Research and food laboratories break up tissue by shaking it with beads in a closed vessel. They need a bench bead mill that shakes two vessels at once, so that a sample and its control get the same treatment. A technician loads closed vessels from above, sets frequency and time, and starts the run. Users often have only small benches and do many short runs a day.

The mill must take our own steel jars. These are 36 mm across and 63 mm long over two end spigots, each 29.5 mm across and 4 mm long. Shorter vessels have the same spigots. The user must see the vessels while they run, and a guard must keep hands out. Surfaces are wiped with detergent or 70% ethanol. The room is indoors, at 5 to 40 °C.

We build 400 a year. We are a small instrument maker with a machine shop and a sheet-metal shop. One fitter assembles each mill, and our bench press stops at 10 kN.

| Need | Target or limit |
|---|---|
| Vessels | two, 55 to 63 mm long, up to 0.3 kg each, filled |
| Stroke at the vessel, peak to peak | 18 mm or more |
| Frequency | adjustable, 5 to 25 Hz at least |
| Grip on each vessel, set by bare hand | 300 N or more, kept through the run |
| Vessels at rest after the guard is opened | within 1 s |
| Size, guard shut | 330 wide, 520 deep, 240 mm high at most |
| Mass | 25 kg at most |
| Supply | 230 V through an IEC C14 inlet, 200 W at most |
| Safety | IEC 61010-1 |
| Build cost | about €1,600 |
| Tooling, in total | €25,000 at most |

## Design

**What the shaking costs**

The brief asks for 18 mm at 25 Hz. I size for 20.5 mm and 30 Hz, so that neither figure rests on a perfect build. Peak acceleration is then 0.01025 × (2π × 30)² = 364 m/s². A full jar pulls on its clamp with 0.3 × 364 = 109 N. A steel clamp with its jar comes to about 1.08 kg, so each station needs about 390 N, reversing 60 times a second.

That force decides the layout. Both jars on one carriage, even at the brief's own limits, would push with 2.16 kg × 222 m/s² = 480 N. A 25 kg machine weighs 245 N. So the two stations move in opposition, side by side at one height, and equal loads cancel.

I consider straight slides for them. At the brief's limits their peak speed is 0.009 × 157 = 1.4 m/s, in a space that is wiped with ethanol. A swinging arm needs only ball bearings that turn a few degrees, and these can sit inside the housing. I take two horizontal arms on upright pivots, 114 mm apart.

**From a turning shaft to 20.5 mm**

Springs worked at resonance would need little power, but they suit one frequency and the brief wants a range of five to one. A crank gives the same stroke at every speed. The jar's axis is 205 mm from the pivot and the drive pin 100 mm, so an eccentric of 5 mm gives 2 × 5 × 2.05 = 20.5 mm. The arm swings about 2.9 degrees each way. The lever also keeps the shaft behind the front panel, away from the samples. The price is a coupler force of 390 × 2.05 = 800 N, before the arm's own mass.

One upright shaft carries both eccentrics, half a turn apart. Their 25 mm seats just contain the 14 mm shaft, since 7 + 5 = 12 mm against a radius of 12.5. The couplers pull against each other only 9 mm apart in height, so the main bearings, 55.5 mm apart, see about 800 × 9 / 55.5 = 130 N each, plus the belt.

The arms are 7075 aluminium, 24 wide and 30 high. The weakest section is at the coupler's fork, where 17 mm of height is left around an 8 mm pin hole. The moment there is 390 × 105 = 41 N m and the section modulus 1,570 mm³, so the stress is 26 MPa before the hole's notch and the pin's press fit. Taken as a solid bar, the arm bends about 0.12 mm at the jar.

With a motor in line under the shaft, feet and floor, motor, shaft without its pulley end, and cover with knobs add up to 23.5 + 100 + 110 + 19 = 252.5 mm, over the height limit. I stand a bought 24 V, 100 W motor beside the shaft and use a V-belt. Pulleys of 64 and 40 mm turn 3,000 rpm into 1,875, or 31 Hz. The clamps and jars take up and give back about 4 J twice a turn. An 80 × 20 mm steel flywheel stores 11 J at 30 Hz and keeps most of that off the belt.

Shaft, pivots and motor stand on a 12 mm steel base plate, with an aluminium bridge holding the upper ends of shaft and pivots. Four rubber mounts, 25 × 25 mm, carry this drive in the housing. A rubber bellows closes the gap round each arm.

**Holding a jar by hand**

A toggle lever grips hard only near the end of its stroke, and the vessels differ by 8 mm. A screw grips anywhere. The jaws open to 64 mm and close to 52. The thread is M8 × 0.75, left-handed, so that a clockwise turn closes the jaw. Greased thread and acetal thrust washer together take 0.64 + 1.07 = 1.71 N mm for each newton, so 1 N m on the 45 mm handwheel gives 585 N.

The thread holds by friction, but I don't trust friction alone under this shaking. A sprung pin drops into 20 saw-tooth grooves on the nut. It clicks over them when tightening and blocks the way back. A tooth is 0.0375 mm of jaw travel. If the wheel runs back to the pin, I estimate that 400 N remain. The pin lifts 3.5 mm, turns a quarter and parks.

The yokes are investment cast in 17-4PH stainless steel, then machined and aged. Cut from solid, each would start as a block of 90 × 63 × 38 mm, 215 cm³, for about 65 cm³ of part. The pressure plates are cast the same way, with the spindle in one piece.

**A housing without big moulds**

Moulds for a case of this size would use up the tooling money. The housing is instead two U-shaped shells of 1.5 mm steel, with folded end panels, all laser cut, bent and powder coated. Two sawn aluminium rails, 50 × 8 mm, join the shells and carry the threads.

The guard is a clear polycarbonate hood, vacuum formed from one sheet over a cheap tool. That asks for 3 degrees of draft and large radii. It hinges at the top and goes over centre, so it stays open while both hands load the jars.

A cam on the hinge forces a positive-opening switch. The switch is in series with the coil of the motor's relay, so lifting the hood cuts the motor whatever the controller does. The relay then shorts the motor through a brake resistor. Relay and resistor aren't in the model yet.

The other pieces follow the shop. Hubs, pins, posts and shaft are turned, and the shaft's bearing seats are ground. Arms and bridge are milled. Bearings, belt, mounts, motor, supply, inlet and switches are bought.

**Order of assembly**

The couplers and upper bearing go on the shaft first. Each arm is built on its pivot pin, slid over its coupler and joined by a pressed 8 mm pin. The pins are 0.012 to 0.030 mm tight, which I estimate at up to 8 kN. This linkage goes into the base plate, then posts, bridge, flywheel, motor and belt follow. The drive is set on its mounts in the lower shell. Rails, panels and wiring come next. The upper shell stands beside the mill while its leads are plugged, since each has 260 mm free, so one fitter can do it. Clamps and hood come last.

**Check against the brief**

- Vessels: met for length and width, but loading a shorter vessel needs care. The jaws span 52 to 64 mm, and a 36 mm jar clears the yoke's back by 14 mm. The open ledges stand 58.5 mm apart, so a shorter vessel must be held, or the jaw closed a little first. The 63 mm jar lies on both ledges, whichever jaw it touches. Pushed away from the fixed jaw, it would reach a ledge of 1.5 mm there by only 0.5 mm, all chamfer, so this ledge is 3 mm deep and carries 2 mm of the jar.
- Stroke: met, 20.5 mm at the jar's axis.
- Frequency: knobs set it and the time, and the gearing allows 31 Hz. Speed under load, and steady running at 5 Hz, are to be tested.
- Grip: 585 N at 1 N m by calculation, and about 400 N after running back. If one jaw lost the jar's whole pull, 109 N at 30 Hz, 291 N would be left against 300. How the jaws share it is to be worked out. To be tested.
- Stopping: I expect under half a second, once the brake resistor is sized. To be tested.
- Many short runs a day: life isn't shown. The arm's fatigue at the pressed pin, and wear in bearings that only swing, are to be worked out.
- Size: met, 290 × 455 × 210 mm over hood, rocker switch and knobs.
- Mass: met, 19.7 kg.
- Supply: the C14 inlet is fitted. The 24 V supply is rated at 150 W; the draw from the mains is to be tested.
- Cleaning and temperature: to be tested, above all ethanol on the formed polycarbonate.
- IEC 61010-1: not met. The hood has no lock, so safety rests on the brake, and if the relay's contacts weld, the clamps keep swinging under an open hood. Before release it needs a tested latch that stays shut until the shaft is at rest. The model still lacks this latch. Its place, its strength, how it senses rest and how it opens once the mains is off are to be worked out. On the cam, 11 mm from the hinge's axis, it would feel a pull at the hood's lower rim 17 times over. All else is to be tested.
- Bench press: 8 kN estimated against 10. To be tested on the first arms.
- Build cost and tooling: not costed. Parts, casting dies, hood tool and bellows mould must be priced before release. Folded shells, a formed hood, cast yokes and catalogue bearings are chosen to keep both costs down.

Some weak spots stay open. The two loads must be of like mass, and nothing senses it if they aren't. The drive sways on its mounts at about 12 Hz, inside the working range. With one jar alone I estimate 1.3 mm of extra movement there, or 3.6 mm if the rubber damps poorly, against 6 mm of room. Both would fit, but the rubber's damping is still to be measured. The hood has no gasket, so the jars must seal themselves. The client has yet to say whether users can match their loads and whether the jars stay tight. If not, the mill needs an imbalance sensor, or the hood a gasket. Two transit screws hold the drive for carriage and must come out before use. Only their holes are drawn so far.

design.py (build123d, millimetres) builds the pieces and their assembly, and ends with product, the parts list, where each made piece names the folder of its shop programs. Its other words: bodies: what moves as one, the first standing still; joins: how the copies of a body hold; joints: a tree, each at 0 in the pose drawn; stops: copies that meet at the end of a range; loops: pins that close a linkage; couples: gears, screws, belts and cables; followers: pushed along until they touch; springs: their two ends; order: each copy with the way it comes from, and how far; show: about six seconds of the product at work; yearly: how many are made in a year; spec: the ratings, loads, sizes and flows of such a product; harnesses: wires and cables with their ends, holds and runs, cut to length; tolerances: datums, sizes and fits that matter, by piece. Part 1 of 3:

FILE: design.py
"""Twin-arm bead mill. The origin lies on the floor, under the middle of the front frame's face."""
from functools import cache
from math import atan2, cos, degrees, hypot, radians, sin, sqrt, tan

from build123d import *


SIDES = (-1, 1)  # copy 1 is on the left, copy 2 on the right
UP, DOWN, FRONT, BACK = (0, 0, 1), (0, 0, -1), (0, -1, 0), (0, 1, 0)
STAND = (Align.CENTER, Align.CENTER, Align.MIN)
HANG = (Align.CENTER, Align.CENTER, Align.MAX)
CLEAR = {3: 3.4, 4: 4.5, 5: 5.5, 6: 6.6, 8: 9}  # screw holes
PITCH = {3: 0.5, 4: 0.7, 5: 0.8, 6: 1, 8: 1.25, 10: 1.5}
CLINCH = {3: (4.2, 6.3, 1.5), 4: (5.4, 7.9, 2)}  # hole, body, height

# Housing
WIDTH, DEPTH, HEIGHT, CORNER = 280, 335, 170, 18
SHEET, BEND = 1.5, 1.5
BREAK = 0.3  # cut edges that a hand meets are broken so far, and drawn square
FOOT_D, FOOT_H, FOOT_STUD = 28, 22, 8
BOTTOM, MIDDLE, TOP = FOOT_H, FOOT_H + HEIGHT / 2, FOOT_H + HEIGHT
FEET = [(s * 103, y) for y in (23, 300) for s in SIDES]
FRAME_T, FRAME_W, FRAME_INSET, FRAME_NIB = 4, 5.5, 0.5, 1.5
RAIL_Z, RAIL_GAP, RAIL_H, RAIL_T, RAIL_END = 86, 9, 50, 8, 7
RAIL_X = WIDTH / 2 - SHEET - RAIL_T
SHELL_SCREW_Y, SHELL_SCREW_RISE = (48, DEPTH - 48), 14.5
EAR_W, EAR_L, RAIL_SCREW_Y = 8, 20, 18  # the front panel's ears lie on the rails, between the shells
FLANGE, FLANGE_HOLE, FLOOR_FLANGE_X, TOP_FLANGE_X = 26, 13, 85, 118
PANEL_PLAY, PANEL_CORNER = 0.5, 15  # room for two powder coats
PANEL_SCREW_X = (-70, 70)
ARM_SLOT = (52, 36)  # 6 clear at each side of the swinging arm, which floats on its dampers
BOOT_FLANGE, BOOT_SQUEEZE, BOOT_WALL, BOOT_GRIP = (82, 56, 2), 0.3, 1.6, 0.75
BOOT_FOLDS = [(0, *ARM_SLOT), (5, *ARM_SLOT), (8, 55, 41), (12, 45, 35), (15, 47, 40), (19, 37, 34), (21.5, 37, 38)]  # behind the panel, width, height
BOOT_CUFF, BOOT_STUDS, BOOT_CLAMP_T, BOOT_WINDOW = (26.5, 31), 70, 3, (59, 45)
HATCH_W, HATCH_LAP, HATCH_EAR, HATCH_SCREW_OFF = 82, 6, 16, 52  # opening under the belt and the motor's screws
TRANSIT = [(s * 103, 160) for s in SIDES]  # two M6 screws hold the drive down for carriage, and are taken out for use
VENT, VENT_PITCH = (4, 24), 10
VENT_ROWS = [(0, 48, 21), (85, 164, 7)]  # x, z, count

# Hinge and hood
KNUCKLE_R, ROD_D, CURL, KNUCKLE_PLAY, LEAF_W = 1.65, 3, 290, 0.3, 22
KNUCKLE_OUT = KNUCKLE_R + SHEET
HINGE_Y, HINGE_Z = 3, TOP + KNUCKLE_OUT
KNUCKLE_X = (-115, -88, -31, 26, 83, 110)
HINGE_SCREW_X = (-90, 0, 90)
HOOD_STUD_X, HOOD_STUD_REACH = (-102, 0, 102), 14
PAD = (218, 16, 1)  # silicone strip that evens out the formed wall under the leaf
CAM_R, CAM_T, CAM_PLAY, CAM_BORE = 11, 5, 1.5, ROD_D + 0.1
CAM_X = KNUCKLE_X[-1] + CAM_T / 2
CAM_NOTCH = (5, -5)  # its corner; the switch's roller rises into it only when the hood is shut
HOOD_W, HOOD_D, HOOD_T, HOOD_GAP, DRAFT = 284, 116, 3, 2, 3
SLOPE = tan(radians(DRAFT))
HOOD_LOW, HOOD_TOP = 19.5, HINGE_Z - (KNUCKLE_OUT + PAD[2]) / cos(radians(DRAFT)) - (HINGE_Y + HOOD_GAP) * SLOPE
HOOD_CORNER, HOOD_EDGE = 19, 9
TROUGH_W, TROUGH_LOW, TROUGH_D, TROUGH_SLANT, TROUGH_R, TROUGH_BLEND = 226, 4, 101, 20, 7, 5
CHEEK_Z, CHEEK_H, CHEEK_D, CHEEK_R, CHEEK_RISE, CHEEK_BLEND = 91, 87, 85, 6, 3, 4  # the raised panel in each side
HOOD_NOTCH_D = 10
HOOD_OPEN = 183.5 + DRAFT  # it then lies on the housing
BUFFER, BUFFER_R, BUFFER_L, BUFFER_X, BUFFER_HEEL = 16, 7, 18, 115, 3
SWITCH, SWITCH_Y, SWITCH_Z = (10, 28, 16), 21, 173  # V3 microswitch
SWITCH_HOLES = [(SWITCH_Y + s * 11.1, SWITCH_Z + s * 5.15) for s in SIDES]
ROLLER_D, ROLLER_Y = 4.8, 12
ROLLER_Z = HINGE_Z + CAM_NOTCH[1] - ROLLER_D / 2
PLUNGER_TRAVEL = ROLLER_Z - HINGE_Z + sqrt((CAM_R + ROLLER_D / 2) ** 2 - (ROLLER_Y - HINGE_Y) ** 2)  # the cam's rim forces the contact open
TAB_X, TAB_Y, TAB = CAM_X - SWITCH[0] / 2, 10, (29, 19)

# Clamps: x counts from the mill's middle, y and z from the axis of the jar
AXIS_Y, AXIS_Z, ARM_X = -50, 94, 57
YOKE_H, BACK_Y, BACK_T, YOKE_FILLET = 38, 32, 12, 2
JAW_X, JAW_T, JAW_LEDGE = 15, 6, 3
LEG_X, LEG_T, LEG_CORNER, FACING = 91, 11, 4, 1
RELIEF_X, RELIEF = 82, 0.5
BOSS_D, BOSS_H, BOSS_Y = 11, 3, 34
CRADLE_D, CRADLE_RISE = 30, 2
KEY_DEPTH, YOKE_SINK, RING_TAP = 2.5, 16.4, 7.5
PLATE_T, PLATE_LEDGE, PLATE_PLAY = 6, 2.5, 0.3
SPINDLE_D, LEAD, SPINDLE_L, NECK_D, NECK_L = 8, 0.75, 23.5, 6.8, 3.5  # M8 x 0.75 left hand, greased
NECK_RAMP, STOP_TAP, STOP_WASHER = 1.6, 8.5, (4.3, 9, 0.8)
TRAVEL, SHUT = 12, {-1: 0, 1: 6}
JAR_D, JAR_L, JAR_SPIGOT, JAR_EDGE, JAR_LIFT = 36, 63, (CRADLE_D - 0.5, 4), 0.6, 60  # the user's jar, which lies in both cradles of the open clamp
HUB_SEAT, HUB_X, HUB_PLAY, JOURNAL_D, HUB_BORE, HUB_FLAT = 24, 93.5, 0.1, 18, 9.5, 1
TEETH, TEETH_L, TOOTH_FLOOR, TOOTH_R = 20, 6, 8, 1.1  # a click moves the jaw 0.04
THRUST_WASHER = (JOURNAL_D + 1, HUB_SEAT - 0.4, 1)
RING_X, RING_T, RING_SCREW_R = LEG_X + LEG_T, 2, 16
RING_SCREWS = [(RING_SCREW_R * cos(radians(a)), RING_SCREW_R * sin(radians(a))) for a in (90, 210, 330)]
WHEEL_X, WHEEL_D, WHEEL_T, WHEEL_EDGE, WHEEL_BORE_L, WHEEL_EYE = 106.5, 45, 8.5, 0.6, 7, HUB_BORE
WHEEL_HOLE_D, WHEEL_HOLE_L, WHEEL_HOLE_R, WHEEL_SCREW_Z = 6, 5, 14, 4
LOCK_X, LOCK_OFF = 96.5, 9  # off the axis, so that the hub lifts the pin one way and is stopped the other
LOCK_D, SLEEVE_H, VEE, VEE_TIP, LIFT, OVERLIFT = 10, 6.5, 30, 2, 3.5, 0.7
SPIGOT_D, SPIGOT_L, GUIDE_D, SPRING_TOP = 8, 4, 5.2, 1.8
SPIGOT_HOLE, GUIDE_L = SPIGOT_L + 0.2, YOKE_H / 2 - TOOTH_FLOOR + 0.5
PIN_D, PIN_HEAD, STEM_D, PIN_L, PIN_THREAD = 5, 4.5, 3.8, 21.5, 7.8  # the knob parks even when screwed to the thread's end
PIN_Z, GRIP_Z = TOOTH_FLOOR + LIFT, YOKE_H / 2 + SLEEVE_H + LIFT
GRIP_BODY, GRIP_CONE, GRIP_NECK_D, GRIP_H, GRIP_HEAD_D, GRIP_HEAD = 1, 2, 5, 9.5, 10.5, 2.5
SPRING_WIRE, SPRING_COILS, SPRING_FREE = 0.5, 4, 9.5
SPRING_L = YOKE_H / 2 + SPRING_TOP - PIN_Z - PIN_HEAD

# Drive
DAMPER_D, DAMPER_H, DAMPER_TAP, DAMPER_WASHER = 25, 25, 8, (6.4, 12, 1.6)
BASE_W, BASE_Y, BASE_T, BASE_R = 236, (11, 315), 12, 12
BUMPER, BUMPER_X, DRIFT_D = (10, 3), 90, 9  # the bumpers catch a knock; the coupler pins are driven out through the drift holes
BASE_Z = BOTTOM + SHEET + DAMPER_H
DECK = BASE_Z + BASE_T
SHAFT_Y, PIVOT_Y, THROW = 55, 155, 5
COUPLER_PINS = [(s * ARM_X, SHAFT_Y) for s in SIDES]
PIVOTS, POSTS = [(s * ARM_X, PIVOT_Y) for s in SIDES], [(s * 22, 100) for s in SIDES]
ARM_W, ARM_H, ARM_BOSS, ARM_BLEND = 24, 30, 40, 10
ARM_L = PIVOT_Y - (AXIS_Y + BACK_Y + BACK_T - KEY_DEPTH)
FORK_L, FORK_PLAY = 34, 0.5
MAIN_BEARING, MAIN_FLANGE, BIG_BEARING, NEEDLE = (12, 28, 8), (30.5, 2), (25, 37, 7), (8, 12, 12)  # F6001 C3, 6805 C3, HK0812-2RS
MAIN_JOURNAL, BIG_JOURNAL = MAIN_BEARING[0] + 0.005, BIG_BEARING[0] + 0.005  # k5
BASE_SEAT, BIG_SEAT = MAIN_BEARING[1] - 0.01, BIG_BEARING[1] - 0.01  # M6
BRIDGE_SEAT = MAIN_BEARING[1] + 0.01  # H6: the shaft's upper bearing floats
ARM_SEAT, NEEDLE_SEAT, PIN_SEAT = MAIN_BEARING[1] - 0.025, NEEDLE[1] - 0.02, NEEDLE[0] - 0.03  # press fits, tighter in the aluminium arm, which grows when warm
FLOAT, LEAD_IN = 0.5, 0.4  # each upper bearing's flange stands FLOAT clear, so that no screw clamps through the balls
SHIM = (12, 18, 1)
BRIDGE_Z, BRIDGE_T, BRIDGE_R, BRIDGE_NOSE = AXIS_Z + ARM_H / 2 + FLOAT + MAIN_FLANGE[1] + SHIM[2], 10, 14, 10
POST_D, SEAT_L, TAP_L = 16, 5, 17
PIVOT_END = SEAT_L - 0.5  # clear of its seat's floor, so that the screws clamp the bearings
SHOULDER_D, COLLAR_D, COLLAR_T = 14, 28, 1
COUPLER_L, COUPLER_T, BIG_END, SMALL_END, COUPLER_LIP = hypot(ARM_X, THROW), 8, 47, 20, 33.5
BELT_Z, BELT_W, BELT_H, BELT_ANGLE, BELT_RISE = 33.5, 8, 5, 18, 2  # V-belt 8 x 5, DIN 2215
SHAFT_PULLEY, MOTOR_PULLEY, CENTRES, MOTOR_ANGLE = 64, 40, 192.5, 16  # for a belt 530 long inside, 549 on its pitch line
PULLEY_W, PULLEY_HUB_D, PULLEY_HUB_L, GROOVE, SLIP = 12, 28, 8, 7, 0.02
PULLEY_SCREW_Z, PULLEY_SEAT, SHAFT_FLAT = (PULLEY_W + PULLEY_HUB_L) / 2, 11, 1
FLYWHEEL_D, FLYWHEEL_T, FLYWHEEL_Z = 80, 20, BRIDGE_Z + BRIDGE_T + 3  # it takes the arms' reversing torque off the belt
TAPER, DRAW_UP, TAIL_D, TAIL_L, TAIL_NECK, FLYWHEEL_WASHER = 1 / 10, 0.2, 8, 14, (6.2, 2), (8.4, 16, 1.6)  # an M8 nut draws it onto a taper
KEY_W, KEY_L, KEY_FLOOR, KEYWAY = 3, 12, 3.3, 6.5  # DIN 6885 A; floor and keyway count from the axis
SHAFT_END = BELT_Z - PULLEY_W / 2
MOTOR_X, MOTOR_Y = -CENTRES * sin(radians(MOTOR_ANGLE)), SHAFT_Y + CENTRES * cos(radians(MOTOR_ANGLE))
MOTOR_D, MOTOR_L, MOTOR_SHAFT, MOTOR_BOLTS, MOTOR_CLEAR, TENSION = 76, 100, 10, 44, 20, 20
MOTOR_SCREWS = [(MOTOR_X + a * MOTOR_BOLTS / 2, MOTOR_Y + b * MOTOR_BOLTS / 2) for a in SIDES for b in SIDES]

# Controls and supply
KNOB_D, KNOB_H, KNOB_EDGE, KNOB_Z, CONTROL_Y, CONTROL_X = 17, 15, 1, TOP + 2.5, 165, (-75, 0)
KNOB_BORE_L, KNOB_SCREW_Z, ENCODER_SHAFT, ENCODER_HOLE = 10, 5, 6, 10
BUSH_D, BUSH_H, GROMMET = 7, 13.5, (6.4, 14, 1.5)  # bore, outside, lip; it seals the encoder's bush
KEY_X, KEY_D, KEY_HOLE, KEY_TRAVEL = (62, 88), 7, 20, 0.3  # pressed through the unbroken foil
DISPLAY, DISPLAY_Y, DISPLAY_WINDOW, WINDOW_R = (50.3, 19, 8), 195, (48, 16), 2
BOARD, BOARD_R, BOARD_Y, STANDOFF_L = (212, 92, 1.6), 3, 184, 12
BOARD_TOP = TOP - STANDOFF_L
STANDOFFS = [(x, y) for x in (-75, 0, 75) for y in (146, 222)]
SOCKETS = {"J1": (92, 218), "J2": (58, 220), "J3": (96, 192), "J4": (18, 220)}  # supply, motor, hood switch, tacho
FOIL = (224, 96, 0.15)
REAR = DEPTH - FRAME_T - SHEET  # inner face of the rear panel
SUPPLY, SUPPLY_X, SUPPLY_Z, SUPPLY_HOLES = (159, 30, 97), -42, 124, 78
INLET, INLET_X, INLET_Z, INLET_HOLES = (28, 48, 30), 98, 112, 40  # IEC 60320 C14
ROCKER_AT, ROCK, TRUNNION, ROCKER_STEM = (0, 15, 1), 17, (2, 15), (5, 12, 9)  # the stem meets its well at both ends of the swing
POLES, TOGGLE_D, TOGGLE_SEAT, TOGGLE_SPRING_L, TOGGLE_REACH = (-3, 3), 3, 1, 6, 10  # a sprung plunger for each pole; seat and nose count from the trunnions
TOGGLE_WIRE, TOGGLE_FREE, TOGGLE_RATE = 0.35, 8, 1.6
BLADE_W, BLADE_T, BLADE_TILT = 3, 0.5, 15
BLADE_CREST = (TOGGLE_D / 2 + TOGGLE_REACH * cos(radians(BLADE_TILT + ROCK / 2))) / cos(radians(BLADE_TILT))
TOGGLE_LIFT = TOGGLE_REACH + TOGGLE_D / 2 - BLADE_CREST
INLET_BLADES, MOTOR_OUTLET, MOTOR_OUTLET_Z = (-14, 0, 14), (8, 24, 10), 60
EARTH_STUDS = [(INLET_X, 72, 1), (62, 76, 3)]  # x, z, lugs: the inlet's earth alone, then supply, drive and cover
TOOTHED, LUG_T, TAB_T, EARTH_TAB = 0.5, 0.9, 0.8, (62, 270)
EARTH_LUGS = REAR - TOOTHED - 3.2
SUPPLY_SCREWS = [(SUPPLY_X + s * SUPPLY_HOLES / 2, SUPPLY_Z) for s in SIDES]
INLET_SCREWS = [(INLET_X + s * INLET_HOLES / 2, INLET_Z) for s in SIDES]
RAIL_TIES, DECK_TIES, EARTH_TIE = [(RAIL_X, y, 98) for y in (80, 160, 258)], [(70, y, DECK) for y in (218, 244)], (EARTH_TAB[0], REAR, 128)


def on(point, way):
    """A place whose z points along way."""
    return Plane(point, z_dir=way).location


def blind_hole(place, d, depth, core=None):
    """A hole from place along its -z: d for depth, and below a thread 3 pitches of core drill; it ends in the drill's point."""
    core, end = (core, depth + 3 * PITCH[d]) if core else (d, depth)
    steps = [(core / 2, -depth), (core / 2, -end)] if end > depth else []
    with BuildPart() as hole:
        with BuildSketch(Plane.XZ):
            Polygon((0, 0), (d / 2, 0), (d / 2, -depth), *steps, (0, -end - 0.3 * core), align=None)
        revolve(axis=Axis.Z)
    return place * hole.part


def tapped(place, d, depth):
    return blind_hole(place, d, depth, d - PITCH[d])


def turned(*outline):
    """A body of revolution about z, from its (radius, z) corners."""
    with BuildPart() as body:
        with BuildSketch(Plane.XZ):
            Polygon(*outline, align=None)
        revolve(axis=Axis.Z)
    return body.part


# ---------------------------------------------------------------- housing

def shell(way, height):
    """A U of sheet with its outer face on z = 0 and its legs up (1) or down (-1), drilled for the rails."""
    with BuildPart() as part:
        with BuildSketch(Plane.XZ.offset(-FRAME_T)):
            with Locations((0, way * height)):
                RectangleRounded(WIDTH, 2 * height, CORNER)
                RectangleRounded(WIDTH - 2 * SHEET, 2 * (height - SHEET), CORNER - SHEET, mode=Mode.SUBTRACT)
            with Locations((0, way * height / 2)):
                Rectangle(WIDTH, height, mode=Mode.INTERSECT)
        extrude(amount=2 * FRAME_T - DEPTH)
        with BuildSketch(Plane.YZ):
            with Locations([(y, way * (height + RAIL_GAP / 2 - SHELL_SCREW_RISE)) for y in SHELL_SCREW_Y]):
                Circle(CLEAR[5] / 2)
        extrude(amount=WIDTH, both=True, mode=Mode.SUBTRACT)
    return part.part


FLOOR_SCREWS = [(x, y) for y in (FRAME_T + FLANGE_HOLE, DEPTH - FRAME_T - FLANGE_HOLE) for x in PANEL_SCREW_X]
HINGE_SCREWS = [(x, FRAME_T + FLANGE_HOLE) for x in HINGE_SCREW_X]
TOP_SCREWS = FLOOR_SCREWS[2:]
BELT_LINE = Pos(0, SHAFT_Y) * Rot(0, 0, 90 + MOTOR_ANGLE)  # x runs from the shaft to the motor
HATCH_L = CENTRES + TENSION / 2
HATCH_ROWS = (HATCH_L / 5, HATCH_L * 4 / 5)
HATCH_SCREWS = [BELT_LINE * Pos(x, s * HATCH_SCREW_OFF) for x in HATCH_ROWS for s in SIDES]


def hatch_outline(lap=0):
    with BuildSketch() as outline:
        with Locations(BELT_LINE * Pos(HATCH_L / 2, 0)):
            SlotCenterToCenter(HATCH_L, HATCH_W + 2 * lap)
    return outline.sketch


def make_belt_hatch():
    plate = hatch_outline(HATCH_LAP)
    with BuildPart() as part:
        with BuildSketch():
            add(plate)
            with Locations([BELT_LINE * Pos(x, 0) for x in HATCH_ROWS]):
                SlotCenterToCenter(2 * HATCH_SCREW_OFF, HATCH_EAR, rotation=90)
            with Locations(HATCH_SCREWS):
                Circle(CLEAR[4] / 2, mode=Mode.SUBTRACT)
        extrude(amount=SHEET)
    return part.part


def make_lower_shell():
    opening = hatch_outline()
    with BuildPart() as part:
        add(shell(1, RAIL_Z - RAIL_GAP / 2 - BOTTOM))
        with BuildSketch():
            add(opening)
            with Locations(HATCH_SCREWS):
                Circle(CLINCH[4][0] / 2)
            with Locations(FEET + TRANSIT):
                Circle(CLEAR[6] / 2)
            with Locations(FLOOR_SCREWS):
                Circle(CLEAR[4] / 2)
        extrude(amount=SHEET, mode=Mode.SUBTRACT)
    return part.part


def make_upper_shell():
    with BuildPart() as part:
        add(shell(-1, TOP - RAIL_Z - RAIL_GAP / 2))
        with BuildSketch():
            with Locations([(x, CONTROL_Y) for x in CONTROL_X]):
                Circle(ENCODER_HOLE / 2)
            with Locations([(x, CONTROL_Y) for x in KEY_X]):
                Circle(KEY_HOLE / 2)
            with Locations([(x, DISPLAY_Y) for x in CONTROL_X]):
                RectangleRounded(*DISPLAY_WINDOW, WINDOW_R)
            with Locations(STANDOFFS):
                Circle(CLINCH[3][0] / 2)
            with Locations(HINGE_SCREWS + TOP_SCREWS):
                Circle(CLEAR[4] / 2)
            with Locations(EARTH_TAB):
                Circle(4 / 2)
            with Locations((CAM_X, HINGE_Y)):
                RectangleRounded(CAM_T + 2 * CAM_PLAY, 2 * (CAM_R + CAM_PLAY), 1)
        extrude(amount=-SHEET, mode=Mode.SUBTRACT)
    return part.part


def angle(plane, leg, left, right):
    """A bend and its flat leg. The bend starts at the plane's origin on the sheet's outer face, heading along x and turning toward y."""
    out = BEND + SHEET
    with BuildPart() as part:
        with BuildSketch(plane.offset(left)):
            with Locations((0, out)):
                Circle(out)
                Circle(BEND, mode=Mode.SUBTRACT)
            Rectangle(out, out, align=Align.MIN, mode=Mode.INTERSECT)
            with Locations((BEND, out)):
                Rectangle(SHEET, leg - out, align=Align.MIN)
        extrude(amount=right - left)
    return part.part


def panel(top_end, top_holes):
    """An end wall with its outer face on y = 0, and flanges toward +y that lie on the shells."""
    half = HEIGHT / 2 - 2 * SHEET - BEND
    with BuildPart() as part:
        with BuildSketch(Plane.XZ):
            with Locations((0, MIDDLE)):
                RectangleRounded(WIDTH - 2 * (SHEET + PANEL_PLAY), 2 * half, PANEL_CORNER)
        extrude(amount=-SHEET)
        add(angle(Plane((0, 0, MIDDLE + half), x_dir=UP, z_dir=(-1, 0, 0)), FLANGE, -top_end, TOP_FLANGE_X))
        add(angle(Plane((0, 0, MIDDLE - half), x_dir=DOWN, z_dir=(1, 0, 0)), FLANGE, -FLOOR_FLANGE_X, FLOOR_FLANGE_X))
        with Locations([(x, FLANGE_HOLE, TOP - 1.5 * SHEET) for x in top_holes] + [(x, FLANGE_HOLE, BOTTOM + 1.5 * SHEET) for x in PANEL_SCREW_X]):
            Cylinder(CLINCH[4][0] / 2, 2 * SHEET, mode=Mode.SUBTRACT)
    return part.part


def make_front_panel():
    tab_root, ear_root = TAB_X - BEND - SHEET, WIDTH / 2 - BEND - SHEET
    with BuildPart() as part:
        add(panel(tab_root, HINGE_SCREW_X))
        with BuildSketch(Plane.XZ):
            with Locations([(s * ARM_X, AXIS_Z) for s in SIDES]):
                RectangleRounded(*ARM_SLOT, 3)
                with GridLocations(BOOT_STUDS, 0, 2, 1):
                    Circle(3 / 2)
            with Locations((CAM_X, HINGE_Z)):
                RectangleRounded(CAM_T + 2 * CAM_PLAY, 2 * (CAM_R + CAM_PLAY), 1)
            with Locations([(s * WIDTH / 2, RAIL_Z) for s in SIDES]):
                Rectangle(2 * (BEND + SHEET), EAR_W)
                with GridLocations(0, EAR_W + SHEET, 1, 2):
                    SlotOverall(2 * (BEND + 2 * SHEET), SHEET)  # bend reliefs
        extrude(amount=-SHEET, mode=Mode.SUBTRACT)
        add([angle(Plane((s * ear_root, 0, RAIL_Z), x_dir=(s, 0, 0), z_dir=(0, 0, s)), EAR_L, -EAR_W / 2, EAR_W / 2) for s in SIDES])
        with Locations(on((0, RAIL_SCREW_Y - FRAME_T, RAIL_Z), (1, 0, 0))):
            Cylinder(CLEAR[4] / 2, WIDTH, mode=Mode.SUBTRACT)
        add(angle(Plane((tab_root, 0, TOP - SHEET), x_dir=(1, 0, 0), z_dir=BACK), TOP - SHEET - SWITCH_Z, TAB_Y - FRAME_T, FLANGE))  # carries the hood switch
        with BuildSketch(Plane.YZ.offset(TAB_X)):
            with Locations((SWITCH_Y - FRAME_T, SWITCH_Z)):
                RectangleRounded(*TAB, 2)
        extrude(amount=-SHEET)
        with Locations([on((TAB_X, y - FRAME_T, z), (1, 0, 0)) for y, z in SWITCH_HOLES]):
            Cylinder(CLEAR[3] / 2, SHEET, align=HANG, mode=Mode.SUBTRACT)
        with Locations((0, SHAFT_Y - FRAME_T, BOTTOM)):
            Cylinder(HATCH_W / 2, 2 * SHEET, align=STAND, mode=Mode.SUBTRACT)  # lets the belt off its pulley
    return part.part


def make_rear_panel():
    with BuildPart() as part:
        add(panel(TOP_FLANGE_X, PANEL_SCREW_X).rotate(Axis.Z, 180))
        with BuildSketch(Plane.XZ):
            for x, z, count in VENT_ROWS:
                with Locations((x, z)), GridLocations(VENT_PITCH, 0, count, 1):
                    SlotOverall(VENT[1], VENT[0], rotation=90)
            with Locations((INLET_X, INLET_Z)):
                RectangleRounded(INLET[0] + 1, INLET[1] + 1, 1)
            with Locations(SUPPLY_SCREWS + INLET_SCREWS):
                Circle(CLEAR[3] / 2)
            with Locations([(x, z) for x, z, _ in EARTH_STUDS]):
                Circle(4 / 2)
        extrude(amount=SHEET, mode=Mode.SUBTRACT)
    return part.part


def make_rear_frame():
    wide, high, corner = WIDTH - 2 * FRAME_INSET, HEIGHT - 2 * FRAME_INSET, CORNER - FRAME_INSET
    with BuildPart() as part:
        with BuildSketch():
            RectangleRounded(wide, high, corner)
            RectangleRounded(wide - 2 * FRAME_W, high - 2 * FRAME_W, corner - FRAME_W, mode=Mode.SUBTRACT)
            with Locations([(s * (wide / 2 - FRAME_W), RAIL_Z - MIDDLE) for s in SIDES]):
                Rectangle(2 * FRAME_NIB, RAIL_GAP)
        extrude(amount=FRAME_T)
    return part.part


def make_front_frame():
    with BuildPart() as part:
        add(make_rear_frame())
        with Locations((CAM_X, HEIGHT / 2)):
            Box(CAM_T + 2 * CAM_PLAY, 4 * FRAME_W, FRAME_T, align=STAND, mode=Mode.SUBTRACT)
    return part.part


RAIL_HOLES = [(y - DEPTH / 2, s * SHELL_SCREW_RISE) for y in SHELL_SCREW_Y for s in SIDES]
EAR_HOLE = (RAIL_SCREW_Y - DEPTH / 2, 0)


def make_side_rail():
    with BuildPart() as part:
        Box(DEPTH - 2 * RAIL_END, RAIL_H, RAIL_T, align=STAND)
        with Locations(RAIL_HOLES):
            Hole(5 / 2)
        with Locations(EAR_HOLE):
            Hole(4 / 2)
    return part.part


def make_boot():
    """The bellows between the front panel, on z = 0, and an arm."""
    folds = BOOT_FOLDS + [(z, ARM_W - 2 * BOOT_GRIP, ARM_H - 2 * BOOT_GRIP) for z in BOOT_CUFF]
    with BuildPart() as part:
        with BuildSketch():
            RectangleRounded(*BOOT_FLANGE[:2], 5)
            with GridLocations(BOOT_STUDS, 0, 2, 1):
                Circle(CLEAR[3] / 2, mode=Mode.SUBTRACT)
        extrude(amount=BOOT_FLANGE[2])
        for wall, mode in ((BOOT_WALL, Mode.ADD), (0, Mode.SUBTRACT)):
            for z, wide, high in folds:
                with BuildSketch(Plane.XY.offset(z)):
                    RectangleRounded(wide + 2 * wall, high + 2 * wall, (0.5 if z in BOOT_CUFF else 3) + wall)
            loft(ruled=True, mode=mode)
    return part.part


def make_boot_clamp():
    with BuildPart() as part:
        with BuildSketch():
            RectangleRounded(*BOOT_FLANGE[:2], 5)
            RectangleRounded(*BOOT_WINDOW, 4, mode=Mode.SUBTRACT)
            with GridLocations(BOOT_STUDS, 0, 2, 1):
                Circle(CLEAR[3] / 2, mode=Mode.SUBTRACT)
        extrude(amount=BOOT_CLAMP_T)
    return part.part


def make_panel_foil():
    with BuildPart() as part:
        with BuildSketch():
            with Locations((0, BOARD_Y)):
                RectangleRounded(*FOIL[:2], 6)
            with Locations([(x, CONTROL_Y) for x in CONTROL_X]):
                Circle(ENCODER_HOLE / 2, mode=Mode.SUBTRACT)
        extrude(amount=FOIL[2])
    return part.part


def make_knob():
    with BuildPart() as part:
        Cylinder(KNOB_D / 2, KNOB_H, align=STAND)
        chamfer(part.edges().sort_by(Axis.Z)[-1], KNOB_EDGE)
        add(blind_hole(on((0, 0, 0), DOWN), ENCODER_SHAFT, KNOB_BORE_L), mode=Mode.SUBTRACT)
        with Locations(on((0, 0, KNOB_SCREW_Z), BACK)):
            Cylinder(3 / 2, KNOB_D, align=STAND, mode=Mode.SUBTRACT)
    return part.part


def make_control_board():
    with BuildPart() as part:
        with BuildSketch():
            RectangleRounded(*BOARD[:2], BOARD_R)
            with Locations([(x, y - BOARD_Y) for x, y in STANDOFFS]):
                Circle(3.2 / 2, mode=Mode.SUBTRACT)
            with Locations([(x, CONTROL_Y - BOARD_Y + s * 5.6) for x in CONTROL_X for s in SIDES]):
                Circle(2.6 / 2, mode=Mode.SUBTRACT)  # the encoders' lugs
        extrude(amount=BOARD[2])
    return part.part


# ---------------------------------------------------------------- hinge and hood

def leaf(way, first):
    """A leaf that runs from the rod toward +y (1) or -y (-1), curled on every second length from the first."""
    with BuildPart() as part:
        with Locations((KNUCKLE_X[0], way * (LEAF_W + KNUCKLE_OUT + 0.5) / 2, -KNUCKLE_OUT)):
            Box(KNUCKLE_X[-1] - KNUCKLE_X[0] - 2 * KNUCKLE_PLAY * first, LEAF_W - KNUCKLE_OUT - 0.5, SHEET, align=(Align.MIN, Align.CENTER, Align.MIN))
        for left, right in list(zip(KNUCKLE_X, KNUCKLE_X[1:]))[first::2]:
            left, right = left + KNUCKLE_PLAY * first, right - KNUCKLE_PLAY * first
            with BuildSketch(Plane.XZ) as section:
                with Locations((left, -KNUCKLE_OUT)):
                    Rectangle(right - left, SHEET, align=Align.MIN)
            extrude(amount=-way * LEAF_W)
            revolve(section.sketch, Axis((0, 0, 0), (-way, 0, 0)), CURL)
    return part.part


def make_fixed_leaf():
    with BuildPart() as part:
        add(leaf(1, 1))
        with Locations([(x, y - HINGE_Y) for x, y in HINGE_SCREWS]):
            Hole(CLEAR[4] / 2)
    return part.part


def make_hood_leaf():
    with BuildPart() as part:
        add(leaf(-1, 0))
        with Locations([(x, -HOOD_STUD_REACH) for x in HOOD_STUD_X]):
            Hole(3 / 2)
    return part.part


def make_hinge_pad():
    with BuildPart() as part:
        Box(*PAD, align=STAND)
        with Locations([(x, 0) for x in HOOD_STUD_X]):
            Hole(CLEAR[3] / 2)
    return part.part


def make_hinge_rod():
    with BuildPart() as part:
        Cylinder(ROD_D / 2, KNUCKLE_X[-1] + CAM_T - KNUCKLE_X[0], align=STAND)
    return part.part


def make_cam():
    with BuildPart() as part:
        with BuildSketch():
            Circle(CAM_R)
            with Locations(CAM_NOTCH):
                RectangleRounded(CAM_R, CAM_R, 1.5, align=(Align.MIN, Align.MAX), mode=Mode.SUBTRACT)
            Circle(CAM_BORE / 2, mode=Mode.SUBTRACT)
        extrude(amount=CAM_T)
    return part.part


def cheek(inset, back):
    """The raised panel of the right side, with flanks of 45 degrees that start inside the hood."""
    crown = Plane((HOOD_W / 2, CHEEK_Z, 0), x_dir=(-SLOPE, 0, 1), z_dir=(1, 0, SLOPE)).offset(CHEEK_RISE - inset)
    deep = CHEEK_RISE + 2
    with BuildPart() as part:
        with BuildSketch(crown.offset(-deep)) as outline:
            with Locations((CHEEK_D, 0)):
                Trapezoid(CHEEK_H + 6 * back * SLOPE, CHEEK_D + 3 * back, 90 - DRAFT, rotation=-90, align=(Align.CENTER, Align.MAX))
            fillet(outline.vertices(), CHEEK_R)
            offset(amount=deep - inset * tan(radians(45 / 2)))
        extrude(amount=deep, taper=45)
        fillet(part.faces().sort_by(crown.location.z_axis)[-1].edges(), CHEEK_BLEND + 1 - inset)
    return part.part


def hood_form(inset, past=0):
    """The hood's outside, or what lies inset within it: open side on z = 0, y up."""
    back = 10
    raised = cheek(inset, back)
    grow = back * SLOPE - inset
    slant = radians(TROUGH_SLANT)
    with BuildPart() as trough:
        with BuildSketch(Plane.XY.offset(-back)):
            with Locations((0, TROUGH_LOW + 18)):
                Rectangle(TROUGH_W + 2 * grow, 36 + 2 * grow)
        extrude(amount=HOOD_D + back, taper=DRAFT)
        split(bisect_by=Plane((0, TROUGH_LOW + TROUGH_D * SLOPE, TROUGH_D), z_dir=(0, -sin(slant), cos(slant))).offset(-inset), keep=Keep.BOTTOM)
        buried = trough.faces().sort_by(Axis.Y)[-1].edges() + trough.faces().sort_by(Axis.Z)[0].edges()
        fillet([e for e in trough.edges() if e not in buried], TROUGH_R - inset)
    with BuildPart() as form:
        with BuildSketch(Plane.XY.offset(-back)):
            with Locations((0, (HOOD_TOP + HOOD_LOW) / 2)):
                RectangleRounded(HOOD_W + 2 * grow, HOOD_TOP - HOOD_LOW + 2 * grow, HOOD_CORNER + grow)
        extrude(amount=HOOD_D + back - inset, taper=DRAFT)
        fillet(form.faces().sort_by(Axis.Z)[-1].edges(), HOOD_EDGE - inset)
        add(trough.part)
        fillet([e for e in form.edges(Select.NEW) if e.center().Z > 1 - back], TROUGH_BLEND + inset)
        add([raised, raised.mirror(Plane.YZ)])
        fillet([e for e in form.edges(Select.NEW) if e.center().Z > 1 - back], CHEEK_BLEND + inset)
        split(bisect_by=Plane.XY.offset(-past))
    return form.part


HINGE = Pos(0, HINGE_Y, HINGE_Z)
HOOD_LEAF = HINGE * Rot(DRAFT, 0, 0)
HOOD = Plane.XZ.offset(HOOD_GAP).location
HOOD_HOLES = [HOOD.inverse() * HOOD_LEAF * Pos(x, -HOOD_STUD_REACH, -KNUCKLE_OUT - PAD[2]) for x in HOOD_STUD_X]


def make_hood():
    with BuildPart() as part:
        add(hood_form(0))
        add(hood_form(HOOD_T, 5), mode=Mode.SUBTRACT)
        with Locations(HOOD_HOLES):
            Cylinder(CLEAR[4] / 2, 4 * HOOD_T, mode=Mode.SUBTRACT)
        with BuildSketch(Plane.XZ.offset(-HOOD_TOP)):
            with Locations((CAM_X, 0)):
                SlotOverall(2 * HOOD_NOTCH_D, CAM_T + 2 * CAM_PLAY, rotation=90)
        extrude(amount=2 * HOOD_T, both=True, mode=Mode.SUBTRACT)
    return part.part


def buffer_section():
    """A D whose hollow sole lies on the hood's floor and on the round shoulder of its trough, which falls away toward -x."""
    shoulder = TROUGH_BLEND + HOOD_T
    brink = TROUGH_W / 2 - HOOD_T + shoulder * (1 - SLOPE) - BUFFER_X
    with BuildSketch() as section:
        with Locations((0, BUFFER)):
            Rectangle(BUFFER, BUFFER + BUFFER_HEEL, align=(Align.CENTER, Align.MAX))
        fillet(section.vertices().group_by(Axis.Y)[-1], BUFFER_R)
        with Locations((brink - shoulder, 0)):
            RectangleRounded(3 * shoulder, 3 * shoulder, shoulder, align=(Align.MIN, Align.MAX), mode=Mode.SUBTRACT)
    return section.sketch


def make_buffer():
    """A length of profile with both ends cut to lie flat on the frame: turned end for end, it serves either side."""
    section = buffer_section()
    with BuildPart() as part:
        with BuildSketch(Plane.XZ):
            add(section)
        extrude(amount=BUFFER_L, both=True)
        for s in SIDES:
            split(bisect_by=Plane((0, s * BUFFER_L / 2, 0), z_dir=(-SLOPE, -s, -SLOPE)))
    return part.part


# ---------------------------------------------------------------- clamps

def jaw(x, thick, back):
    """A round-nosed jaw from x outward that reaches back along y."""
    with BuildPart() as part:
        with BuildSketch(Plane.YZ.offset(x)):
            Circle(YOKE_H / 2)
            Rectangle(back, YOKE_H, align=(Align.MIN, Align.CENTER))
        extrude(amount=thick)
    return part.part


def cradle(x, thick):
    """The half ring in which a jar's end lies."""
    with BuildPart() as part:
        with BuildSketch(Plane.YZ.offset(x)):
            Circle(YOKE_H / 2)
            with Locations((0, YOKE_H / 2)):
                SlotCenterToCenter(YOKE_H, CRADLE_D, rotation=90, mode=Mode.SUBTRACT)
            with Locations((0, CRADLE_RISE)):
                Rectangle(YOKE_H, YOKE_H, align=(Align.CENTER, Align.MIN), mode=Mode.SUBTRACT)
        extrude(amount=thick)
    return part.part


def yoke_casting(side):
    """Drawn as the right one and mirrored, with stock on the leg's outer face."""
    back = BACK_Y + BACK_T
    with BuildPart() as part:
        with BuildSketch() as plan:
            Polygon((JAW_X, 0), (JAW_X + JAW_T, 0), (JAW_X + JAW_T, BACK_Y), (RELIEF_X, BACK_Y), (RELIEF_X, BACK_Y + RELIEF), (LEG_X, BACK_Y + RELIEF),
                    (LEG_X, 0), (RING_X + FACING, 0), (RING_X + FACING, back), (JAW_X, back), align=None)
            fillet([v for v in plan.vertices() if (v.X, v.Y) in ((JAW_X + JAW_T, BACK_Y), (LEG_X, BACK_Y + RELIEF)) or v.Y == back], YOKE_FILLET)
        extrude(amount=YOKE_H / 2, both=True)
        add(jaw(JAW_X, JAW_T, 1))
        add(jaw(LEG_X, LEG_T + FACING, 1))
        add(cradle(JAW_X + JAW_T, JAW_LEDGE))
        if side > 0:  # the lock stands in front of the axis here, on a square shoulder
            with BuildSketch(Plane.YZ.offset(LEG_X)) as shoulder:
                Rectangle(YOKE_H / 2, YOKE_H / 2, align=(Align.MAX, Align.MIN))
                fillet(shoulder.vertices().group_by(Axis.X)[0].sort_by(Axis.Y)[-1], LEG_CORNER)
            extrude(amount=LEG_T + FACING)
        with Locations(on((JAW_X, BOSS_Y, 0), (-1, 0, 0))):
            Cylinder(BOSS_D / 2, BOSS_H, align=STAND)
        fillet(part.faces().sort_by(Axis.X)[0].edges(), BOSS_H - 0.5)
    return part.part if side > 0 else part.part.mirror(Plane.YZ)


def yoke(side):
    outer = lambda y, z: on((side * RING_X, y, z), (side, 0, 0))
    lock = Pos(side * LOCK_X, -side * LOCK_OFF, YOKE_H / 2)
    with BuildPart() as part:
        add(yoke_casting(side))
        split(bisect_by=Plane(outer(0, 0)), keep=Keep.BOTTOM)
        with Locations(outer(0, 0)):
            CounterBoreHole((SPINDLE_D + 0.5) / 2, HUB_SEAT / 2, RING_X - HUB_X, LEG_T)
        add([tapped(outer(y, z), 3, RING_TAP) for y, z in RING_SCREWS], mode=Mode.SUBTRACT)
        add(blind_hole(lock, GUIDE_D, GUIDE_L), mode=Mode.SUBTRACT)
        with Locations(lock):
            Cylinder(SPIGOT_D / 2, SPIGOT_HOLE, align=HANG, mode=Mode.SUBTRACT)
        with Locations((side * ARM_X, BACK_Y + BACK_T)):
            Box(ARM_W + 0.1, 2 * KEY_DEPTH, YOKE_H, mode=Mode.SUBTRACT)
        with Locations(on((side * ARM_X, BACK_Y, 0), FRONT)):
            CounterSinkHole(CLEAR[8] / 2, YOKE_SINK / 2, BACK_T, 90)
    return part.part


def make_left_yoke():
    return yoke(-1)


def make_right_yoke():
    return yoke(1)


def plate_casting(side, stock=0):
    """The moving jaw, its back on x = 0. Its tail slides on the yoke's back and keeps it from turning."""
    with BuildPart() as part:
        add(jaw(-PLATE_T, PLATE_T, BACK_Y - PLATE_PLAY + stock))
        chamfer(part.edges().filter_by(Axis.Z).group_by(Axis.Y)[-1].sort_by(Axis.X)[-1], YOKE_FILLET + stock)
        add(cradle(-PLATE_T - PLATE_LEDGE, PLATE_LEDGE))
        fillet(part.edges().filter_by_position(Axis.X, -PLATE_T, -PLATE_T).filter_by(lambda e: abs(hypot((e @ 0.5).Y, (e @ 0.5).Z) - CRADLE_D / 2) < 0.1), 0.6)
    return part.part if side > 0 else part.part.mirror(Plane.YZ)


SPINDLE = [(NECK_D / 2, 0), (NECK_D / 2, NECK_L - NECK_RAMP), (SPINDLE_D / 2, NECK_L), (SPINDLE_D / 2, SPINDLE_L - 0.8), (SPINDLE_D / 2 - 0.8, SPINDLE_L)]


def pressure_plate(side):
    axis = on((0, 0, 0), (side, 0, 0))
    with BuildPart() as part:
        add(plate_casting(side))
        add(axis * turned((0, 0), *SPINDLE, (0, SPINDLE_L)))
        add(tapped(axis * Pos(0, 0, SPINDLE_L), 4, STOP_TAP), mode=Mode.SUBTRACT)
    return part.part


def make_left_pressure_plate():
    return pressure_plate(-1)


def make_right_pressure_plate():
    return pressure_plate(1)


HUB_D, HUB_RIM, HUB_L = HUB_SEAT - HUB_PLAY, RING_X - HUB_X - THRUST_WASHER[2] - 2 * HUB_PLAY, WHEEL_X + WHEEL_BORE_L - HUB_X - HUB_PLAY
NUT_L = LEG_X + SPINDLE_L - TRAVEL - HUB_X - HUB_PLAY
HUB_JOURNAL, HUB_FLAT_L = JOURNAL_D - 0.04, 6.5


def tooth_gap():
    """The gap under the pin: its floor lifts the pin when tightening, its wall stops the hub from unwinding."""
    with BuildSketch() as gap:
        with Locations((GUIDE_D / 2 - LOCK_OFF, TOOTH_FLOOR)):
            RectangleRounded(8, 8, TOOTH_R, align=(Align.MAX, Align.MIN))
    return gap.sketch


def make_lock_hub():
    gap = tooth_gap()
    with BuildPart() as part:
        add(turned((SPINDLE_D / 2, 0), (HUB_D / 2, 0), (HUB_D / 2, HUB_RIM), (HUB_JOURNAL / 2, HUB_RIM), (HUB_JOURNAL / 2, HUB_L),
                   (HUB_BORE / 2, HUB_L), (HUB_BORE / 2, NUT_L), (SPINDLE_D / 2, NUT_L)))
        fillet(part.edges().filter_by_position(Axis.Z, HUB_RIM, HUB_RIM).sort_by(SortBy.RADIUS)[0], 0.5)
        with BuildSketch():
            with PolarLocations(0, TEETH):
                add(gap)
        extrude(amount=TEETH_L, mode=Mode.SUBTRACT)
        with Locations((JOURNAL_D / 2 - HUB_FLAT, 0, HUB_L)):
            Box(JOURNAL_D, JOURNAL_D, HUB_FLAT_L, align=(Align.MIN, Align.CENTER, Align.MAX), mode=Mode.SUBTRACT)
    return part.part


def make_thrust_washer():
    return tube(*THRUST_WASHER)


def make_thrust_ring():
    with BuildPart() as part:
        with BuildSketch():
            Circle(YOKE_H / 2)
            Circle((JOURNAL_D + 0.4) / 2, mode=Mode.SUBTRACT)
            with Locations(RING_SCREWS):
                Circle(CLEAR[3] / 2, mode=Mode.SUBTRACT)
        extrude(amount=RING_T)
    return part.part


def make_handwheel():
    with BuildPart() as part:
        Cylinder(WHEEL_D / 2, WHEEL_T, align=STAND)  # the rim's diamond knurl is rolled on the lathe, and drawn plain
        chamfer(part.edges().filter_by(GeomType.CIRCLE), WHEEL_EDGE)
        Cylinder(JOURNAL_D / 2, WHEEL_BORE_L, align=STAND, mode=Mode.SUBTRACT)
        Hole(WHEEL_EYE / 2)
        add([blind_hole(Pos(0, s * WHEEL_HOLE_R, WHEEL_T), WHEEL_HOLE_D, WHEEL_HOLE_L) for s in SIDES], mode=Mode.SUBTRACT)
        with Locations(on((0, 0, WHEEL_SCREW_Z), (1, 0, 0))):
            Cylinder(4 / 2, WHEEL_D, align=STAND, mode=Mode.SUBTRACT)
    return part.part


def wedge(tip, height):
    """The section of the lock's notch and of its chisel edge, tip down on y = 0."""
    top = tip / 2 + height * tan(radians(VEE))
    with BuildSketch() as section:
        Polygon((-tip / 2, 0), (tip / 2, 0), (top, height), (-top, height), align=None)
    return section.sketch


NOTCH_TIP, NOTCH_H, STEM_HOLE, SPIGOT_FIT = VEE_TIP + 0.2, LIFT + 0.2, 3.2, SPIGOT_D + 0.04

def make_lock_sleeve():
    notch = wedge(NOTCH_TIP, NOTCH_H)
    with BuildPart() as part:
        add(turned((GUIDE_D / 2, -SPIGOT_L), (SPIGOT_FIT / 2, -SPIGOT_L), (SPIGOT_FIT / 2, 0), (LOCK_D / 2, 0), (LOCK_D / 2, SLEEVE_H),
                   (STEM_HOLE / 2, SLEEVE_H), (STEM_HOLE / 2, SPRING_TOP), (GUIDE_D / 2, SPRING_TOP)))
        with BuildSketch(Plane.XZ):
            with Locations((0, SLEEVE_H - NOTCH_H)):
                add(notch)
        extrude(amount=LOCK_D, both=True, mode=Mode.SUBTRACT)
    return part.part


GRIP = [(LOCK_D / 2, GRIP_BODY), (GRIP_NECK_D / 2, GRIP_BODY + GRIP_CONE), (GRIP_NECK_D / 2, GRIP_H - GRIP_HEAD), (GRIP_HEAD_D / 2 - 0.5, GRIP_H - GRIP_HEAD),
        (GRIP_HEAD_D / 2, GRIP_H - GRIP_HEAD + 0.5), (GRIP_HEAD_D / 2, GRIP_H - 0.5), (GRIP_HEAD_D / 2 - 0.5, GRIP_H)]
GRIP_TAP = 8.5


def make_lock_knob():
    edge = wedge(VEE_TIP, LIFT)
    with BuildPart() as part:
        with BuildSketch(Plane.YZ):
            with Locations((0, -LIFT)):
                add(edge)
        extrude(amount=LOCK_D, both=True)
        Cylinder(LOCK_D / 2, LIFT, align=HANG, mode=Mode.INTERSECT)
        add(turned((0, 0), (LOCK_D / 2, 0), *GRIP, (0, GRIP_H)))
        add(tapped(on((0, 0, -LIFT), DOWN), 3, GRIP_TAP), mode=Mode.SUBTRACT)
    return part.part


STEM_L = PIN_HEAD + SPRING_L - OVERLIFT  # its shoulder ends the lift
PIN = [(PIN_D / 2 - 0.9, 0), (PIN_D / 2, 0.9), (PIN_D / 2, PIN_HEAD), (STEM_D / 2, PIN_HEAD), (STEM_D / 2, STEM_L), (3 / 2, STEM_L), (3 / 2, PIN_L - 0.3), (3 / 2 - 0.3, PIN_L)]


def make_lock_pin():
    return turned((0, 0), *PIN, (0, PIN_L))


def tube(bore, d, length):
    with BuildPart() as part:
        Cylinder(d / 2, length, align=STAND)
        Hole(bore / 2)
    return part.part


def make_lock_spring():
    return tube(PIN_D - 2 * SPRING_WIRE, PIN_D, SPRING_L)  # a coil, drawn as the room that it takes


# ---------------------------------------------------------------- drive

def base_outline():
    with BuildSketch() as outline:
        with Locations((0, sum(BASE_Y) / 2)):
            RectangleRounded(BASE_W, BASE_Y[1] - BASE_Y[0], BASE_R)
        with Locations((MOTOR_X, MOTOR_Y)):
            SlotCenterToCenter(TENSION, MOTOR_CLEAR, rotation=90, mode=Mode.SUBTRACT)
    return outline.sketch


def bridge_outline():
    with BuildSketch() as outline:
        Polygon(*[(s * BRIDGE_NOSE, SHAFT_Y - BRIDGE_NOSE) for s in SIDES], PIVOTS[1], PIVOTS[0], align=None)
        offset(amount=BRIDGE_R)
    return outline.sketch


def bearing_plate(outline, thick, seat):
    """A plate under z = 0 with the shaft's bearing bore, the pivots' seats and the posts' holes."""
    with BuildPart() as part:
        extrude(outline, amount=thick, dir=DOWN)
        with Locations((0, SHAFT_Y)):
            CounterSinkHole(seat / 2, seat / 2 + LEAD_IN, counter_sink_angle=90)
        with Locations(PIVOTS):
            CounterBoreHole(CLEAR[6] / 2, MAIN_BEARING[0] / 2, SEAT_L)
        with Locations(POSTS):
            Hole(CLEAR[6] / 2)
    return part.part


def make_base_plate():
    with BuildPart() as part:
        add(bearing_plate(base_outline(), BASE_T, BASE_SEAT))
        with Locations(TRANSIT):
            Hole(6 / 2)
        with Locations(COUPLER_PINS):
            Hole(DRIFT_D / 2)
        with Locations(FEET):
            Hole(CLEAR[6] / 2)
        with Locations(EARTH_TAB):
            Hole(4 / 2)
        with BuildSketch():
            with Locations(MOTOR_SCREWS):
                SlotCenterToCenter(TENSION, CLEAR[5], rotation=90)
        extrude(amount=-BASE_T, mode=Mode.SUBTRACT)
    return part.part


def make_bridge():
    return bearing_plate(bridge_outline(), BRIDGE_T, BRIDGE_SEAT)


POST_L = BRIDGE_Z - DECK
PIVOT_D, PIVOT_SHOULDER = MAIN_BEARING[0] - 0.01, AXIS_Z - ARM_H / 2 - MAIN_FLANGE[1] - DECK


def make_post():
    with BuildPart() as part:
        Cylinder(POST_D / 2, POST_L, align=STAND)
        add([tapped(on((0, 0, 0), DOWN), 6, TAP_L), tapped(Pos(0, 0, POST_L), 6, TAP_L)], mode=Mode.SUBTRACT)
    return part.part


def make_pivot_pin():
    with BuildPart() as part:
        with Locations((0, 0, -PIVOT_END)):
            Cylinder(PIVOT_D / 2, POST_L + 2 * PIVOT_END, align=STAND)
        chamfer(part.edges().filter_by(GeomType.CIRCLE), 0.5)
        Cylinder(POST_D / 2, PIVOT_SHOULDER, align=STAND)
        add([tapped(on((0, 0, -PIVOT_END), DOWN), 6, TAP_L), tapped(Pos(0, 0, POST_L + PIVOT_END), 6, TAP_L)], mode=Mode.SUBTRACT)
    return part.part


SPACER_BORE, SPACER_L = MAIN_BEARING[0] + 0.2, ARM_H + FLOAT - 2 * (MAIN_BEARING[2] - MAIN_FLANGE[1])


def make_bearing_spacer():
    return tube(SPACER_BORE, POST_D, SPACER_L)


FORK_Y, FORK_Z, FORK_H, NOSE_TAP = SHAFT_Y - PIVOT_Y, COLLAR_T + COUPLER_T / 2, NEEDLE[2] + 2 * FORK_PLAY, 23


def arm_outline():
    with BuildSketch() as outline:
        Circle(ARM_BOSS / 2)
        Rectangle(ARM_W, ARM_L, align=(Align.CENTER, Align.MAX))
        fillet([v for v in outline.vertices() if -ARM_BOSS / 2 < v.Y < -1], ARM_BLEND)
    return outline.sketch


def make_arm():
    with BuildPart() as part:
        extrude(arm_outline(), amount=ARM_H / 2, both=True)
        with Locations([on((0, 0, s * ARM_H / 2), (0, 0, s)) for s in SIDES]):
            CounterSinkHole(ARM_SEAT / 2, ARM_SEAT / 2 + LEAD_IN, counter_sink_angle=90)
        with Locations((0, FORK_Y)):
            Hole(PIN_SEAT / 2)
        with BuildSketch(Plane.YZ):
            with Locations((FORK_Y, FORK_Z)):
                SlotOverall(FORK_L, FORK_H)
        extrude(amount=ARM_W, both=True, mode=Mode.SUBTRACT)
        add(tapped(on((0, -ARM_L, 0), FRONT), 8, NOSE_TAP), mode=Mode.SUBTRACT)
    return part.part


def coupler_outline():
    with BuildSketch() as outline:
        Circle(BIG_END / 2)
        with Locations((COUPLER_L / 2, 0)):
            SlotCenterToCenter(COUPLER_L, SMALL_END)
        fillet([v for v in outline.vertices() if SMALL_END / 2 < v.X < BIG_END / 2], ARM_BLEND)
    return outline.sketch


def make_coupler():
    with BuildPart() as part:
        extrude(coupler_outline(), amount=COUPLER_T, dir=DOWN)
        CounterBoreHole(COUPLER_LIP / 2, BIG_SEAT / 2, BIG_BEARING[2])
        CounterSinkHole(BIG_SEAT / 2, BIG_SEAT / 2 + LEAD_IN, 1, 90)
        with Locations((COUPLER_L, 0)):
            CounterSinkHole(NEEDLE_SEAT / 2, NEEDLE_SEAT / 2 + LEAD_IN, counter_sink_angle=90)
    return part.part


# The shaft's heights count from the middle between its two eccentrics.
SHOULDER_LOW, SHOULDER_HIGH = DECK + MAIN_FLANGE[1] - AXIS_Z, BRIDGE_Z - FLOAT - MAIN_FLANGE[1] - AXIS_Z
JOURNAL_LOW, JOURNAL_HIGH = SHOULDER_LOW - MAIN_BEARING[2], SHOULDER_HIGH + MAIN_BEARING[2]
TAPER_END = FLYWHEEL_Z + FLYWHEEL_T - 1 - AXIS_Z
SHAFT_LOW, SHAFT_HIGH = SHAFT_END - AXIS_Z, TAPER_END + TAIL_L
KEY_SEAT = (KEY_FLOOR, 0, FLYWHEEL_Z + FLYWHEEL_T / 2 - AXIS_Z)
FLAT_L, ECCENTRIC_L = PULLEY_W + PULLEY_HUB_L, COLLAR_T + BIG_BEARING[2]


def taper(z):
    """The radius of the flywheel's seat at a height of the shaft."""
    return (MAIN_JOURNAL - TAPER * (z - JOURNAL_HIGH)) / 2


FLYWHEEL_BORE = [(taper(FLYWHEEL_Z + DRAW_UP - AXIS_Z + z), z) for z in (0, FLYWHEEL_T)]


def shaft_key():
    with BuildPart() as part:
        with BuildSketch(Plane.YZ):
            SlotOverall(KEY_L, KEY_W, rotation=90)
        extrude(amount=KEY_W)
    return part.part


def make_flywheel():
    with BuildPart() as part:
        add(turned(*FLYWHEEL_BORE, (FLYWHEEL_D / 2, FLYWHEEL_T), (FLYWHEEL_D / 2, 0)))
        chamfer(part.edges().filter_by(GeomType.CIRCLE).group_by(SortBy.RADIUS)[-1], 1)
        Box(KEYWAY, KEY_W, FLYWHEEL_T, align=(Align.MIN, Align.CENTER, Align.MIN), mode=Mode.SUBTRACT)
    return part.part


def make_eccentric_shaft():
    """Each bearing slides up to its seat over a thinner end."""
    end, journal, shoulder, tail, neck = PULLEY_SEAT / 2, MAIN_JOURNAL / 2, SHOULDER_D / 2, TAIL_D / 2, TAIL_NECK[0] / 2
    with BuildPart() as part:
        add(turned((0, SHAFT_LOW), (end - 0.5, SHAFT_LOW), (end, SHAFT_LOW + 0.5), (end, JOURNAL_LOW - 2), (journal, JOURNAL_LOW), (journal, SHOULDER_LOW),
                   (shoulder, SHOULDER_LOW), (shoulder, SHOULDER_HIGH), (journal, SHOULDER_HIGH), (journal, JOURNAL_HIGH), (taper(TAPER_END), TAPER_END),
                   (neck, TAPER_END), (neck, TAPER_END + TAIL_NECK[1]), (tail, TAPER_END + TAIL_NECK[1]), (tail, SHAFT_HIGH - 1), (tail - 1, SHAFT_HIGH), (0, SHAFT_HIGH)))
        with Locations(on((0, THROW, 0), UP), on((0, -THROW, 0), DOWN)):
            Cylinder(COLLAR_D / 2, COLLAR_T, align=STAND)
            Cylinder(BIG_JOURNAL / 2, ECCENTRIC_L, align=STAND)
        chamfer([e for e in part.edges().filter_by(GeomType.CIRCLE) if abs(e.center().Z) > ECCENTRIC_L - 0.1 and e.radius > BIG_JOURNAL / 2 - 0.1], LEAD_IN - 0.1)
        with Locations((end - SHAFT_FLAT, 0, SHAFT_LOW)):
            Box(SHOULDER_D, SHOULDER_D, FLAT_L, align=(Align.MIN, Align.CENTER, Align.MIN), mode=Mode.SUBTRACT)
        add(Pos(KEY_SEAT) * shaft_key(), mode=Mode.SUBTRACT)
    return part.part
